**Product**
A bone rongeur: hand-squeezed biting forceps with two scooped jaws that nibble small pieces off bone and cartilage.

**Who needs it and why**
Orthopaedic and hand surgeons trim bone edges bite by bite, with one hand. The jaws must not slip back off hard bone, and the chip must stay in them until it is wiped out.

**Volume, cost and maker**
- 3,000 a year, at a works cost of about €70.
- We are a mid-sized surgical instrument maker. We machine, grind, cut and form sheet and wire, weld, heat-treat, polish and assemble. Regular suppliers offer castings, forgings, mouldings, springs, fasteners and coatings.

**Bite**
- Opens by itself to at least 12 mm at the tips.
- A 200 N squeeze at the middle of the hand gives at least 400 N at the tips.
- Jaws at most 9 mm wide, their edges in line within 0.2 mm when shut.
- Cuts card cleanly all round the rim.
- About 300 operations between regrinds.

**Handling**
- At most 105 mm across the open handles.
- At most 10 N at the hand to shut the empty jaws.
- At most 220 g.
- At most 230 mm long, to fit hospital tray racks.

**Abuse**
- A strong hand's full squeeze, 474 N, leaves no bend or crack.
- Pulling the handles apart with 100 N does no harm.

**Care**
- Washed, oiled and steam sterilised at 134 °C after every operation; no pockets that cannot be rinsed.
- Steels to ISO 7153-1; corrosion resistance to ISO 13402.
- Parts that wear or break can be changed with hand tools.

**Design reasoning**

**What the hand gives and the bone takes**

A palm about 80 mm wide can lie from 66 to 146 mm behind the pivot, so I take the squeeze at 106 mm. The brief gives two squeezes: 200 N in normal work and 474 N at the limit. Hard bone crushes at roughly 170 MPa, so the cutting edge has to be narrow.

**One pivot, and where to put it**

A double-action layout, with four levers and four pivots, would multiply the force further. It also doubles the forgings and adds three joints to fit and rinse. The €70 aim decides for two crossed levers on one pivot, provided that they give enough force.

The tips lie 42.5 mm ahead of the pivot, a ratio of 106/42.5 = 2.5. Jaws 60 mm long would reach deeper, but turn 200 N into only 353 N. Moving the grip back to restore 400 N makes the instrument about 236 mm long, over the limit. Jaws 35 mm long would open only 10.9 mm between tooth points at the same swing.

The levers swing 20°. At 25° the handles would stand 107 mm across, too wide for the brief.

**Cups that hold on and cut**

Each jaw is 8 mm wide, with an oval rim 16 mm long round a cup 3.1 to 3.8 mm deep. The rim is upright outside and bevelled at 30° inside, so the chip wedges into the cup. Its land is 0.1 mm wide. A bite that fills the whole rim bears on about 41 × 0.1 = 4 mm² and needs about 700 N, or some 230 N of squeeze with the bone at mid-cup. A normal nibble covers less of the rim.

Plain rims would slide on hard bone, so 90° teeth at 2.5 mm pitch run round the front. One lever has nine gullets and the other eight, which puts the rows half a pitch apart. They nest and pull the jaws into line. Behind the land each gullet falls into the cup, so the tooth flanks cut too.

The jaws spring apart most at the tips. If the rims were parallel, the heel would take the load and the nose would gape. Each rim therefore falls away from the nose by 0.2°. The tips meet first, with the heel 16 × sin 0.4° = 0.11 mm open, and a firm squeeze is meant to close the rest. The rims are the closing stop. The handles stay 30 mm apart at their ends, so the squeeze reaches the edges.

**A lap joint instead of a box joint**

In a box joint one lever passes through a slot in the other and is guided on both sides. Its cheeks must be closed round the inner lever while soft and the pair then hardened together, which leaves the running faces out of reach of a grinder. I choose a lap: each lever keeps half of the 10 mm joint, and each is hardened and ground by itself.

The levers run on 15 mm pads. Round the pads they stand 0.5 mm apart, so water gets through. The pivot is a shouldered screw with a 6.97 mm journal in 7 mm bores. Its shoulder seats 1 mm deep in the box lever and leaves the tongue lever 0.03 mm of side play, so tightening cannot pinch the joint.

The relief between the pin's shoulder and its thread would be a closed pocket. Two channels 1.2 mm wide therefore run from it along the thread to the pin's end, so that water can go in by one and out by the other. They are 0.8 mm deep; the lever's thread fills 0.27 mm of that and leaves about 0.5 mm, as much as between the levers. Round the relief the lever's bore is plain, 5.2 mm wide. The channels take about 7% of the pin's core.

The worst pin load comes from a full squeeze on bone at the back of the cup, 26.5 mm from the pivot: 474 × (1 + 106/26.5) = 2,400 N. That is 2,400/(7 × 2.7) = 127 MPa on the bore of the tongue lever, and 2,400/(7 × 1) = 343 MPa on the pin's 1 mm seat in the box lever. Friction drags on the pin with about 0.2 × 2,400 × 3.5 mm = 1.7 N·m, so I tighten it to 6 N·m.

**Steel and sections for a full squeeze**

The levers are 420 stainless at 50 HRC, which takes an edge and yields at about 1,400 MPa. Austenitic steel cannot be hardened this way to hold the edge.

At 474 N the tips carry 1,180 N. The throat, 20 mm ahead of the pivot, is 8.5 × 5.5 mm, and 1,180 × 22.5 mm gives 620 MPa on a plain rectangle; its rounded back raises the estimate to about 840 MPa. Just behind the joint the shank is 10 × 7.5 mm: 474 × 91 mm gives 460 MPa, and again somewhat more with rounded edges.

At the grip the handles are only 6.5 to 7 mm deep, less 1 mm in the flutes. Making them 10 mm deep over 100 mm would add about 45 g to the pair and break the mass limit.

**Opening, and stopping**

One leaf spring rubbing on the opposite handle would have to bend about twice as far as each of a pair. I use two leaves that cross 62 mm behind the pivot. A 2 mm tab on one lies in a 2.8 mm fork in the other, and both tips are turned over so that they stay hooked.

Each leaf is 7 × 1 mm at its root and about 85 mm from screw to crossing. It is bent 5° further than it sits, about 7 mm at the crossing, and closing adds 12 mm. That takes about 11 N (3EI × 19/85³) and gives 11 × 85/1.17 = 800 MPa, against about 1,250 MPa yield for spring-tempered 420. Each bite swings it between about 300 and 800 MPa, so its fatigue life still needs a cycling test. At the hand it is 11 × 58/106 = 6 N.

The leaf screws' holes go right through the handles, because blind ones would trap water under the screws. Each screw fills 3 mm of about 6 mm, and the rest is open at the back.

The leaves need a firm stop to press against. A radial tongue on one lever meets the wall of a pocket in the other, about 9.5 mm from the pivot. Pulling the handles apart with 100 N at their very ends, 160 mm from the pivot, puts 1,700 N on 3 mm², or about 560 MPa. Taken as a rib 5.1 mm long and 2 mm wide, loaded 1.4 mm above its foot, the tongue bends there with about 700 MPa. The shoulder that it runs into relieves it. A sharp corner at the foot could still start a crack, so the foot has a 0.4 mm radius, which fits in the 0.5 mm gap between the levers. With it I put the peak at about 1.5 × 700 = 1,050 MPa.

**Making 3,000 pairs**

Both levers have the same outer form, so one set of dies makes all 6,000 forgings. A lever milled from plate needs a blank of 205 × 34 × 10 mm, some 540 g of steel for a part of about 90 g. Forging asks for a flat parting, 5° of draft and rounded edges. The forge supplies the levers annealed, because 420 hardens in air.

Lap, cup, teeth, flutes and threads are cut soft. After hardening, the pads, pivot seats and bevels are ground; passivation comes last. The eleven flutes on each handle are milled, since flash trimming would spoil forged ones.

The leaves are laser cut and formed over mandrels; a stamping die would not pay at this number. The pin and the two spring screws are turned. Catalogue M2.5 screws this short are threaded up to the head, and I want a plain shank in the leaf's hole. So only the forgings and raw stock are bought.

**Putting it together**

1. Screw each leaf into its groove while the levers are apart and a driver can reach.
2. Hold the tab leaf back, lay the levers together with the tongue in its pocket, and let the tab spring into the fork.
3. Screw in the pin and tighten it to 6 N·m.
4. Check the light at the heel, hone if needed, oil, and bite a card.

**Check against the brief**

- Tip opening, 12 mm: met, 13.5 mm between tooth points.
- Tip force, 400 N: met, about 470 N after springs and friction.
- Jaw width, 9 mm: met, 8 mm.
- Edges in line within 0.2 mm: to be tested. Side play alone allows about 0.1 mm before the teeth engage.
- Clean cut all round: to be tested. With rims that fall away by 0.3° the heel would start 0.17 mm open and stay about 0.04 mm open at 200 N, so that squeeze closes 0.17 − 0.04 = 0.13 mm. At 0.2° there is 0.11 mm to close. That is close, and the thicker joint asked for below will spring less, so the angle must be proved on card with that joint.
- 300 operations between regrinds: to be tested.
- No slipping off hard bone, chip kept until wiped out: not shown by any sum; teeth and cup have to prove both on bone before release.
- Span, 105 mm: met, 95 mm.
- Closing force, 10 N: met by calculation, 6 N.
- Mass, 220 g: met by estimate, 195 g before the joint is thickened.
- Length, 230 mm: met, 205 mm shut.
- Full squeeze, 474 N: missed, and the weakest point. Local peaks at the roots of the lap are estimated at about 1,400 MPa, equal to yield, so there is no margin. The joint must be thicker than 10 mm; how much has to be worked out, within the 25 g of mass still free.
- 100 N apart: to be tested. The tongue's foot sees about 1,050 MPa against 1,400 MPa yield, with its 0.4 mm radius allowed for.
- Washing, oiling and steam: to be tested; the joint has rinsing gaps and no seals.
- No pockets that cannot be rinsed: to be tested. The leaf screws' holes are open at the back, and the pin's thread relief has a way in and a way out, each 1.2 × 0.5 mm; a rinsing trial has to prove both.
- ISO 7153-1: to be confirmed on steel certificates. ISO 13402: to be tested.
- Hand-tool repair: met. The pin, leaves and leaf screws come out with a screwdriver. Spare levers come as honed pairs, because a single new one may have to be honed to its partner; a broken lever therefore costs a good one too.
- €70: not costed; forging prices and shop times have to be added up before release. One pivot, shared forging dies and laser-cut leaves serve it.

The model below doesn't have the thicker joint yet, and that holds up its release.

design.py (build123d, millimetres) builds the pieces and their assembly, and ends with product, the parts list, where each made piece names the folder of its shop programs. Its other words: bodies: what moves as one, the first standing still; joints: a tree, each at 0 in the pose drawn; stops: copies that meet at the end of a range; loops: pins that close a linkage; order: each copy with the way it comes from, and how far; show: about six seconds of the product at work; stands: false if it is held, hung or bolted down; limbs: a latch, tab or flap that bends as part of its piece; yearly: how many are made in a year; spec: the ratings, loads, sizes and flows of such a product; lead: screwed in along its way.

FILE: design.py
"""Bone rongeur: two forged levers, lapped on a shouldered screw and held open by two hooked leaf springs."""
from math import cos, pi, radians, sin, tan

from build123d import *


# A lever is drawn shut, about its pivot: the jaw toward -x above the bite plane y = 0, the handle toward +x below it.
SWING = 20
DRAFT = 5  # from the forging's parting at z = 0
JAW_T, NECK_T, JOINT_T, GRIP_T = 8, 8.5, 10, 10  # thicknesses
TIP_X, NOSE_R = -42.5, 6.5
JAW_L, JAW_RISE, JAW_EDGE = 11, 4.5, 3.9  # length, slope and edge radius of the jaw's back
NECK_X, NECK_H, NECK_EDGE = -19.5, 7.8, 3  # halfway along the hollow step from jaw to joint
JOINT_X, JOINT_H, SHANK_H, JOINT_EDGE = 15, 8, 8.5, 1.5  # the joint is a little higher at the shank
ROOT_GAP, SHANK_X = 1, 32  # jaw and shank are cut back from the bite plane, so that only the rims meet
HANDLE = [  # x, inner face, back, thickness, radius of the back's edges
    (JOINT_X, 4.5, -SHANK_H, JOINT_T, JOINT_EDGE),
    (28, 0, -9.5, 9.5, 3),
    (42, -3.5, -12, 9, 3.5),
    (56, -7, -15.5, 9, 4),
    (70, -10.5, -19, 9, 4),
    (84, -14, -22, 9.5, 4.5),
    (98, -17, -24, GRIP_T, 4.5),
    (112, -18.5, -25, GRIP_T, 4.5),
    (126, -18.5, -25, GRIP_T, 4.5),
    (140, -16.5, -23.5, GRIP_T, 4.5),
    (150, -15, -21.5, 9.5, 4),
    (157, -15, -19.5, 8, 3),
    (161, -15, -18, 5.5, 2),
    (162.5, -15.5, -16.5, 2.5, 0.5)]
FLUTES, FLUTE_X, FLUTE_PITCH = 11, 93, 4.4
FLUTE_R, FLUTE_DEPTH = 2.5, 1
PAST = 11  # cuts end here, clear of the head

# Bite: an oval rim, upright outside and bevelled inside, with teeth round its front
RIM_R, LAND = JAW_T / 2, 0.1  # under the grip the rims meet all round on this land
JAW_SET = 0.2  # degrees that the rim falls away from the nose: the tips meet first, the heel as the jaws spring
BITE = Pos(TIP_X) * Rot(Z=JAW_SET) * Pos(-TIP_X)
TEETH, TOOTH_PITCH = 4, 2.5  # on each side, along the rim
TOOTH_RISE = TOOTH_PITCH / 4  # the points of the 90 degree teeth stand so far past the bite plane
CUP_X, PLAIN_X, HEEL_X = TIP_X + RIM_R, -33, -30.5  # centres of the cup: nose, start of the plain rim, heel
LAST_X = CUP_X + TEETH * TOOTH_PITCH - RIM_R * pi / 2  # the last tooth
CUPS = [(CUP_X, PLAIN_X, -TOOTH_RISE), (PLAIN_X, HEEL_X, 0)]  # from, to, and where the bevel meets the land
CUP_R, BEVEL = 3, 30  # floor and wall of the cup
GULLET_SLOPE, GULLET_L = 30, 1.5  # behind the land each gullet falls into the cup, so its flanks cut
HEEL_DROP = 0.4  # behind the cup the jaw stands back
THROAT_X, THROAT_R, THROAT_DEPTH = -20, 10, 2.3

# Lap joint: each lever keeps its half above z = 0
JOINT_R, SEAM = 12.5, 0.3  # the ends of each half and the shoulders that face them are arcs about the pivot
CORNER_R, SHOULDER_R = 2.5, 0.5  # a cutter's radius where the lap leaves jaw and shank, and the corner facing it
ROOT_R = 1.5  # at the foot of the shoulders, and where the tongue leaves its shoulder
EDGE_BREAK, BREAK_FROM = 0.4, 5  # from this angle on, the ends of the lap are chamfered to clear that radius
PAD_R, RELIEF = 7.5, 0.25  # the levers run on a ground pad; round it they stand apart and rinse clean
TONGUE_ANGLE, TONGUE_W, TONGUE_H = 22, 2, 2.1  # the opening stop: a radial tongue on one lever's rear shoulder
TONGUE_NOSE, TONGUE_FOOT = 7.7, 10.4  # radii between which it stands free
FOOT_R, FOOT_SINK = 0.4, 0.005  # the radius round its foot lies in the gap between the levers
BOX_PLAY = 0.3  # round the tongue in the box, the other lever's pocket

# Pivot: a shouldered screw, seated in the box lever and tightened to 6 N m; the tongue lever turns under its head
PIN_THREAD, PIN_PITCH = 5, 0.5  # M5 x 0.5; its end lies flush
BORE, PIN_PLAY, SIDE_PLAY, SPIGOT = 7, 0.03, 0.03, 1
PIN_HEAD, RECESS_D, RECESS_DEPTH = 9.5, 9.7, 2
PIN_SLOT, GROOVE_W, GROOVE_DEPTH = 1.2, 1, 0.35  # driver slot and thread relief
CHANNEL_W, CHANNEL_DEPTH, MOUTH_PLAY = 1.2, 0.8, 0.1  # two channels rinse the relief; round it the lever's bore is plain
HEAD_FILLET = 0.2  # under the head; the mouth of the bore is chamfered to clear it
HEAD_Z = RECESS_DEPTH - JOINT_T / 2 - SIDE_PLAY

# Leaves, drawn about the screw on their seat
SCREW_AT, SEAT_ANGLE = (141, -17.2), 7
SEAT_FRONT, SEAT_R = 12, 90
SEAT_PLAY = 0.2  # the leaf lies in a shallow groove and cannot swivel
SEAT = Pos(SCREW_AT) * Rot(Z=SEAT_ANGLE)
LEAF_T, LEAF_W, TIP_W = 1, 7, 5.5
LEAF_TAIL, LEAF_FLAT = 16, 5  # straight behind and before the screw
LEAF_R, LEAF_SLOPE = 78, 45  # the bow, and the arm's slope to the centre line
LEAF_BEND = LEAF_SLOPE + SEAT_ANGLE - SWING / 2
TIP_R, TIP_L = 2, 2
TAIL_CORNER, TIP_CORNER, NOTCH_R = 3, 0.5, 0.4
TAB_W, FORK_W, LEAF_HOLE = 2, 2.8, 2.7
FORK, TAB = ([0], FORK_W), ([-LEAF_W / 2, LEAF_W / 2], LEAF_W - TAB_W)  # middles and width of the notches
PRELOAD = 5  # degrees that a free leaf is bent further than it sits

# Spring screws
HEAD_D, HEAD_H, HEAD_RIM = 5, 2, 0.7
THREAD, PITCH, SCREW_L, POINT = 2.5, 0.45, 4, 0.3  # M2.5 x 4
TAP_DEPTH, HOLE_DEPTH = 3.7, 8  # the hole comes out at the back of the handle and rinses clean
DRIVE_W, DRIVE_DEPTH = 0.6, 1  # driver slot
SCREW_ON = SEAT * Pos(0, LEAF_T) * Rot(X=-90)

PIVOT = Pos(0, 0, GRIP_T / 2)
BOX_AT = PIVOT * Rot(Z=-SWING / 2)
TONGUE_AT = PIVOT * Rot(X=180) * Rot(Z=-SWING / 2)


def polar(length, angle):
    return Vector(length * cos(radians(angle)), length * sin(radians(angle)))


def section(x, y0, y1, thick, r0, r1):
    """A forged section across x: drafted from the parting, with edge radii r0 at y0 and r1 at y1."""
    z = thick / 2
    lean = z * tan(radians(DRAFT))
    with BuildSketch() as outline:
        Polygon((y0, 0), (y0 + lean, -z), (y1 - lean, -z), (y1, 0), (y1 - lean, z), (y0 + lean, z), align=None)
        for y, r in ((y0 + lean, r0), (y1 - lean, r1)):
            fillet([v for v in outline.vertices() if abs(v.X - y) < 1e-6], r)
    return Plane.YZ.offset(x) * outline.face()


def lever_body():
    """The outer form of a lever: nose, jaw, neck and joint at the full height of the shut head, then the handle."""
    nose = Pos(TIP_X + NOSE_R) * Rot(Z=JAW_RISE)
    jaw = [nose * section(x, -NOSE_R, NOSE_R, JAW_T, JAW_EDGE, JAW_EDGE) for x in (0, JAW_L)]
    neck = section(NECK_X, -NOSE_R, NECK_H, NECK_T, NECK_EDGE, NECK_EDGE)
    joint = [section(x, -h, h, JOINT_T, JOINT_EDGE, JOINT_EDGE) for x, h in ((-JOINT_X, JOINT_H), (JOINT_X, SHANK_H))]
    with BuildPart() as body:
        revolve(jaw[0].split(Plane.XZ, Keep.BOTTOM), Axis(nose.position, (0, 0, 1)), 180)
        extrude(jaw[0], JAW_L, dir=polar(1, JAW_RISE))
        loft([jaw[1], neck, joint[0]])
        loft(joint, ruled=True)
        loft([section(x, back, inner, thick, r, r / 4) for x, inner, back, thick, r in HANDLE])
    return body.part


def gullets(count):
    """Planes across the gullets, each with its origin at the root, on the rim's outside, and its normal pointing in."""
    planes = []
    for k in range(count):
        along = (k - (count - 1) / 2) * TOOTH_PITCH
        turn = max(-pi / 2, min(pi / 2, along / RIM_R))
        inward = Vector(cos(turn), 0, -sin(turn))
        root = Vector(CUP_X + abs(along - turn * RIM_R), TOOTH_RISE) - inward * RIM_R
        planes.append(Plane(root, x_dir=Vector(0, 1, 0).cross(inward), z_dir=inward))
    return planes


BOX_GULLETS, TONGUE_GULLETS = gullets(2 * TEETH + 1), gullets(2 * TEETH)  # half a pitch apart, so the rows nest


def flute_centres():
    """Evenly spaced along the back of the handle."""
    back = Edge.make_spline([Vector(x, y) for x, _, y, _, _ in HANDLE[:-3]])
    start = back.param_at_point(back.find_intersection_points(Axis((FLUTE_X, 0, 0), (0, 1, 0)))[0])
    places = [start + k * FLUTE_PITCH / back.length for k in range(FLUTES)]
    return [back @ t + (back % t).rotate(Axis.Z, -90) * (FLUTE_R - FLUTE_DEPTH) for t in places]


def cup_centre(edge_y):
    """The depth of the centre of the cup's round floor, for a bevel that meets the land at edge_y."""
    return edge_y + (RIM_R - LAND - CUP_R / cos(radians(BEVEL))) / tan(radians(BEVEL))


def cup(start, end, edge_y):
    """The hollow of a jaw: a round floor that runs into the bevel of the rim."""
    with BuildSketch() as half:
        with BuildLine():
            floor = CenterArc((0, cup_centre(edge_y)), CUP_R, 90, 90 - BEVEL)
            bevel = Line(floor @ 1, floor @ 1 + floor % 1 * CUP_R)
            Polyline(bevel @ 1, (0, (bevel @ 1).Y), floor @ 0)
        make_face()
    with BuildPart() as hollow:
        extrude([Rot(Y=turn) * half.face() for turn in (90, -90)], end - start, dir=(1, 0, 0))
        for x in (0, end - start):
            revolve(Pos(x) * half.face(), Axis((x, 0, 0), (0, 1, 0)))
    return Pos(start) * hollow.part


def gullet():
    """What is cut away between two teeth: level across the land, then falling into the cup."""
    with BuildSketch(Plane.XY.offset(LAND)) as vee:
        Polygon((0, 0), (-GULLET_L, -GULLET_L), (GULLET_L, -GULLET_L), align=None)
    with BuildPart() as cut:
        extrude(vee.sketch, 1, dir=(0, 0, -1))
        extrude(vee.sketch, GULLET_L, dir=(0, sin(radians(GULLET_SLOPE)), cos(radians(GULLET_SLOPE))))
    return cut.part


def rooms():
    """Where the other lever's jaw and shank lie."""
    with BuildSketch() as room:
        Polygon((0, ROOT_GAP), (THROAT_X, ROOT_GAP), (THROAT_X, -PAST), (0, -PAST), align=None)
        Polygon((0, -ROOT_GAP), (SHANK_X, -ROOT_GAP), (SHANK_X, PAST), (0, PAST), align=None)
    return room.sketch


def inner_corners(sketch):
    return [v for v in sketch.vertices() if abs(v.Y) < 2 * ROOT_GAP and abs(v.X) < JOINT_X]


def lap():
    """The outline of the half that is cut away for the other lever."""
    with BuildSketch() as outline:
        add(rooms())
        Circle(JOINT_R + SEAM)
        fillet(inner_corners(outline), SHOULDER_R)
    return outline.sketch


def edge_break():
    """What a chamfer mill takes off one end of the lap."""
    with BuildPart() as cut:
        with BuildSketch(Plane.XZ.shift_origin((JOINT_R, 0, RELIEF + EDGE_BREAK))):
            Polygon((EDGE_BREAK, EDGE_BREAK), (-1, -1), (1 + 2 * EDGE_BREAK, -1), align=None)
        revolve(axis=Axis.Z, revolution_arc=45)
        with Locations((JOINT_R + EDGE_BREAK, 0, RELIEF + 2 * EDGE_BREAK)):
            Cone(1, 0, 1, rotation=(0, 0, 90), align=(Align.CENTER, Align.CENTER, Align.MAX))
    return Rot(Z=BREAK_FROM) * cut.part


def lever(teeth):
    """What both levers have: throat, lap, flutes, spring seat, cup and teeth."""
    with BuildSketch() as throat:
        with Locations((THROAT_X, THROAT_DEPTH - THROAT_R)):
            Circle(THROAT_R)
        split(bisect_by=Plane.XZ, keep=Keep.BOTTOM)
    with BuildPart() as other_half:
        extrude(Pos(Z=RELIEF) * lap(), JOINT_T, dir=(0, 0, -1))
        fillet(other_half.edges().group_by(Axis.Z)[-1], ROOT_R)
    with BuildPart() as part:
        add(lever_body())
        with BuildSketch(Plane.XY.offset(-GRIP_T)) as profile:
            add(rooms())
            Circle(JOINT_R, mode=Mode.SUBTRACT)
            fillet(inner_corners(profile), CORNER_R)
            add(throat)
            with Locations(BITE):
                Polygon((TIP_X - 1, -PAST), (THROAT_X, -PAST), (THROAT_X, 0), (LAST_X + TOOTH_RISE, 0),
                        (LAST_X, -TOOTH_RISE), (TIP_X - 1, -TOOTH_RISE), align=None)
            with Locations(*flute_centres()):
                Circle(FLUTE_R)
            with Locations(SEAT * Pos(-SEAT_FRONT, SEAT_R)):
                Circle(SEAT_R)
        extrude(amount=2 * GRIP_T, mode=Mode.SUBTRACT)
        add(other_half, mode=Mode.SUBTRACT)
        with PolarLocations(0, 2):
            add(edge_break(), mode=Mode.SUBTRACT)
        Cylinder(PAD_R, 2 * RELIEF, align=(Align.CENTER, Align.CENTER, Align.MIN))
        with Locations(SEAT * Pos(-SEAT_FRONT, 0)):
            Box(40, 2, LEAF_W + SEAT_PLAY, align=(Align.MIN, Align.MIN, Align.CENTER), mode=Mode.SUBTRACT)
        with Locations(SEAT * Rot(X=-90)):
            Hole(THREAD / 2, HOLE_DEPTH)
        with BuildSketch(BITE * Plane.XZ.location), Locations((HEEL_X, 0)):
            Rectangle(THROAT_X - HEEL_X, JOINT_T, align=(Align.MIN, Align.CENTER))
            Circle(RIM_R, mode=Mode.SUBTRACT)
        extrude(amount=-HEEL_DROP, mode=Mode.SUBTRACT)
        for sizes in CUPS:
            add(BITE * cup(*sizes), mode=Mode.SUBTRACT)
        with Locations(BITE), Locations(*teeth):
            add(gullet(), mode=Mode.SUBTRACT)
    return part.part


def box_corners():
    """Round the pocket that the tongue swings in. The wall that it meets when the levers are open is radial."""
    inner, side = TONGUE_NOSE - 2 * BOX_PLAY, TONGUE_W / 2
    rear = [Vector(x, -side - play).rotate(Axis.Z, TONGUE_ANGLE) for x, play in ((JOINT_X, ROOT_R + 2 * BOX_PLAY), (inner, BOX_PLAY))]
    stop = [Vector(x, side).rotate(Axis.Z, TONGUE_ANGLE + SWING) for x in (inner, TONGUE_FOOT)]
    return [*rear, *stop, Vector(stop[-1].X, PAST), Vector(JOINT_X, PAST)]


def make_box_lever():
    with BuildPart() as part:
        add(lever(BOX_GULLETS))
        with BuildSketch() as box:
            Polygon(*box_corners(), align=None)
            fillet(box.vertices().sort_by_distance((0, 0))[:2], ROOT_R)
        extrude(amount=TONGUE_H + BOX_PLAY, dir=(0, 0, 1), mode=Mode.SUBTRACT)
        with Locations(Plane.YX):
            CounterBoreHole(PIN_THREAD / 2, BORE / 2, SPIGOT)
            Hole(PIN_THREAD / 2 + MOUTH_PLAY, SPIGOT + GROOVE_W)
    return part.part


def tongue():
    """The outline of the stop, blended into the rear shoulder."""
    with BuildSketch() as outline:
        Rectangle(JOINT_X, 3 * TONGUE_W, align=(Align.MIN, Align.CENTER))
        Circle(JOINT_R + SEAM, mode=Mode.SUBTRACT)
        with Locations((JOINT_R, 0)):
            SlotOverall(2 * (JOINT_R - TONGUE_NOSE), TONGUE_W)
        Circle(JOINT_R + 2 * SEAM, mode=Mode.INTERSECT)
        fillet(outline.vertices().sort_by_distance((JOINT_R, 0))[:2], ROOT_R)
    return Rot(Z=-TONGUE_ANGLE) * outline.sketch


def tongue_foot():
    """The radius round the tongue's foot, between a plate and a core that lie just inside the lever's metal."""
    length, width = 2 * (TONGUE_FOOT - TONGUE_NOSE - FOOT_SINK), TONGUE_W - 2 * FOOT_SINK
    with BuildSketch() as core:
        SlotOverall(length, width)
    with BuildPart() as foot:
        Box(length + 2, 2 * TONGUE_W, 1, align=(Align.CENTER, Align.CENTER, Align.MIN))
        extrude(core.sketch, FOOT_R + RELIEF, dir=(0, 0, -1))
        fillet(foot.edges().sort_by_distance((0, width / 2, 0))[0], FOOT_R)
    return Rot(Z=-TONGUE_ANGLE) * Pos(TONGUE_FOOT, 0, RELIEF + FOOT_SINK) * foot.part


def make_tongue_lever():
    with BuildPart() as part:
        add(lever(TONGUE_GULLETS))
        extrude(Pos(Z=RELIEF) * tongue(), RELIEF + TONGUE_H, dir=(0, 0, -1))
        add(tongue_foot())
        with Locations((0, 0, JOINT_T / 2)):
            CounterBoreHole(BORE / 2, RECESS_D / 2, RECESS_DEPTH)
        bore = part.edges().filter_by(GeomType.CIRCLE).filter_by(lambda e: abs(e.radius - BORE / 2) < 1e-6)
        chamfer(bore.sort_by(Axis.Z)[-1], POINT)
    return part.part


def make_pivot_pin():
    r, thread, end = (BORE - PIN_PLAY) / 2, PIN_THREAD / 2, JOINT_T / 2
    with BuildPart() as pin:
        with BuildSketch(Plane.XZ):
            Polygon((0, -end), (PIN_HEAD / 2, -end), (PIN_HEAD / 2, HEAD_Z), (r, HEAD_Z), (r, SPIGOT), (thread, SPIGOT),
                    (thread, end - POINT), (thread - POINT, end), (0, end), align=None)
            fillet(vertices().sort_by_distance((r, HEAD_Z))[0], HEAD_FILLET)
            with Locations((thread - GROOVE_DEPTH, SPIGOT)):
                Rectangle(1, GROOVE_W, align=Align.MIN, mode=Mode.SUBTRACT)
        revolve(axis=Axis.Z)
        with Locations((0, 0, -end)):
            Box(PIN_SLOT, 2 * PIN_HEAD, 2 * DRIVE_DEPTH, mode=Mode.SUBTRACT)
        with Locations((thread, 0, end), (-thread, 0, end)):
            Box(2 * CHANNEL_DEPTH, CHANNEL_W, 2 * (end - SPIGOT) - GROOVE_W, mode=Mode.SUBTRACT)
    return pin.part


def leaf_line():
    """A leaf's middle line: root, bow, arm to just past the crossing, tip bend, tip."""
    with BuildLine():
        root = Line((LEAF_TAIL, LEAF_T / 2), (-LEAF_FLAT, LEAF_T / 2))
        bow = JernArc(root @ 1, root % 1, LEAF_R, -LEAF_BEND)
        reach = -(BOX_AT * SEAT * Pos(bow @ 1)).position.Y / sin(radians(LEAF_SLOPE))
        arm = Line(bow @ 1, bow @ 1 + bow % 1 * (reach + LEAF_T / 2))
        bend = JernArc(arm @ 1, arm % 1, TIP_R, LEAF_SLOPE - 90)
        tip = Line(bend @ 1, bend @ 1 + bend % 1 * TIP_L)
    return root, bow, arm, bend, tip


def leaf(notches, width):
    """A tapered leaf. The notches in its tip start where the other leaf crosses it."""
    root, bow, arm, bend, tip = line = leaf_line()
    plan = [(LEAF_TAIL, LEAF_W / 2), (-LEAF_FLAT, LEAF_W / 2), ((tip @ 1).X - LEAF_T, TIP_W / 2)]
    with BuildPart() as part:
        with BuildSketch(Plane.YZ.offset(LEAF_TAIL)):
            Rectangle(LEAF_T, LEAF_W + 1, align=(Align.MIN, Align.CENTER))
        sweep(path=Wire([piece.edge() for piece in line]))
        with BuildSketch(Plane.XZ) as outline:
            Polygon(*plan, *[(x, -z) for x, z in plan[::-1]], align=None)
            fillet(outline.vertices().group_by(Axis.X)[-1], TAIL_CORNER)
        extrude(amount=LEAF_R, dir=(0, 1, 0), mode=Mode.INTERSECT)
        with BuildSketch(Plane(arm @ 1 - arm % 1 * LEAF_T, x_dir=arm % 1, z_dir=(arm % 1).rotate(Axis.Z, 90))):
            with Locations(*[(0, z) for z in notches]):
                RectangleRounded(10, width, NOTCH_R, align=(Align.MIN, Align.CENTER))
        extrude(amount=5, both=True, mode=Mode.SUBTRACT)
        fillet([e for e in part.edges().group_by(Axis(tip @ 1, tip % 1))[-1] if e.length < LEAF_T + 0.1], TIP_CORNER)
        with BuildSketch(Plane.XZ):
            Circle(LEAF_HOLE / 2)
        extrude(amount=-LEAF_T, mode=Mode.SUBTRACT)
    return part.part


def make_fork_leaf():
    return leaf(*FORK)


def make_tab_leaf():
    return leaf(*TAB)


def make_spring_screw():
    r = THREAD / 2
    with BuildPart() as screw:
        with BuildSketch(Plane.XZ):
            with BuildLine():
                Polyline((0, HEAD_H), (0, -SCREW_L), (r - POINT, -SCREW_L), (r, POINT - SCREW_L), (r, 0),
                         (HEAD_D / 2, 0), (HEAD_D / 2, HEAD_RIM))
                TangentArc((0, HEAD_H), (HEAD_D / 2, HEAD_RIM), tangent=(1, 0))
            make_face()
        revolve(axis=Axis.Z)
        with Locations((0, 0, HEAD_H)):
            Box(DRIVE_W, 2 * HEAD_D, 2 * DRIVE_DEPTH, mode=Mode.SUBTRACT)
    return screw.part


if __name__ == "__main__":
    screw = make_spring_screw()
    assembly = Compound(children=[
        BOX_AT * make_box_lever(),  # Box lever-1
        TONGUE_AT * make_tongue_lever(),  # Tongue lever-1
        PIVOT * make_pivot_pin(),  # Pivot pin-1
        BOX_AT * SEAT * make_fork_leaf(),  # Fork leaf-1
        TONGUE_AT * SEAT * make_tab_leaf(),  # Tab leaf-1
        BOX_AT * SCREW_ON * screw,  # Spring screw-1
        TONGUE_AT * SCREW_ON * screw,  # Spring screw-2
    ])

STEEL, BRIGHT = "stainless steel 420", "polished stainless steel"
TAPPED = [{"male": False, "d": THREAD, "pitch": PITCH, "from": SEAT.position, "to": (SEAT * Pos(0, -TAP_DEPTH)).position}]
PIVOT_THREAD = {"d": PIN_THREAD, "pitch": PIN_PITCH, "to": [0, 0, JOINT_T / 2]}
_, BOW, ARM, _, _ = leaf_line()
FLEX_AT = BOW @ 0.4
ROCK_AT = ARM @ 1 - ARM % 1 * LEAF_T + (ARM % 1).rotate(Axis.Z, -90) * LEAF_T / 2  # the edge at the root of the fork

GRIP_N, GRIP_X, GRIP_Y = 474, 106, 44  # a strong hand's full squeeze, on the flutes


def fit_leaf(lever_copy, leaf_copy, screw_copy, place):
    """A leaf is screwed to its lever while the levers are apart and a driver can reach."""
    screw = Plane(place * SCREW_ON)
    return [{"put": [lever_copy]}, {"put": [leaf_copy], "from": screw.z_dir, "travel": 10},
            {"put": [screw_copy], "from": screw.z_dir, "travel": 10, "lead": PITCH, "at": screw.origin}]

product = {
    "name": "Bone rongeur",
    "yearly": 3000,
    "pieces": {
        "Box lever": {"folder": "box_lever", "material": STEEL, "finish": BRIGHT,
                      "threads": [*TAPPED, {"male": False, "from": [0, 0, SPIGOT + GROOVE_W], **PIVOT_THREAD}]},
        "Tongue lever": {"folder": "tongue_lever", "material": STEEL, "finish": BRIGHT, "threads": TAPPED},
        "Pivot pin": {"folder": "pivot_pin", "material": STEEL, "finish": BRIGHT,
                      "threads": [{"male": True, "from": [0, 0, SPIGOT + GROOVE_W], **PIVOT_THREAD}]},
        "Fork leaf": {"folder": "fork_leaf", "material": STEEL, "finish": BRIGHT},
        "Tab leaf": {"folder": "tab_leaf", "material": STEEL, "finish": BRIGHT},
        "Spring screw": {"folder": "spring_screw", "material": "stainless steel 304", "finish": BRIGHT, "threads": [
            {"male": True, "d": THREAD, "pitch": PITCH, "from": [0, 0, -LEAF_T], "to": [0, 0, -SCREW_L]}]},
    },
    "bodies": {"box": ["Box lever-1", "Pivot pin-1", "Fork leaf-1", "Spring screw-1"],
               "tongue": ["Tongue lever-1", "Tab leaf-1", "Spring screw-2"]},
    "joints": [{"name": "squeeze", "type": "hinge", "on": "box", "moves": "tongue",
                "at": PIVOT.position, "axis": [0, 0, -1], "range": [0, SWING]}],
    "stops": [{"joint": "squeeze", "at": angle, "between": ["Tongue lever-1", "Box lever-1"]} for angle in (0, SWING)],
    "limbs": [{"name": name, "of": copy, "box": [[-90, 0, -LEAF_W], [FLEX_AT.X, 50, LEAF_W]],
               "at": (place * SEAT * Pos(FLEX_AT)).position, "axis": Plane(place).z_dir, "range": [0, 12]}
              for name, copy, place in (("fork", "Fork leaf-1", BOX_AT), ("tab", "Tab leaf-1", TONGUE_AT))],
    "loops": [{"between": ["fork", "tab"], "at": (BOX_AT * SEAT * Pos(ROCK_AT)).position, "axis": [0, 0, 1]}],
    "order": [
        *fit_leaf("Tongue lever-1", "Tab leaf-1", "Spring screw-2", TONGUE_AT),
        {"group": "box side", "steps": fit_leaf("Box lever-1", "Fork leaf-1", "Spring screw-1", BOX_AT)},
        # the tab leaf is held back while the levers are laid together, and then springs into the fork
        {"put": ["@box side"], "from": [0, 0, 1], "travel": 15},
        {"put": ["Pivot pin-1"], "from": [0, 0, -1], "travel": 15, "lead": PIN_PITCH, "at": PIVOT.position},
    ],
    "show": [{"move": {"squeeze": angle}, "seconds": 1.5} for angle in (SWING, 0, SWING, 0)],
    "stands": False,
    "spec": {"size": [200, 94, None], "loads": [
        {"on": copy, "newtons": GRIP_N, "at": [GRIP_X, side * GRIP_Y, GRIP_T / 2], "way": [0, -side, 0]}
        for copy, side in (("Tongue lever-1", 1), ("Box lever-1", -1))]},
}
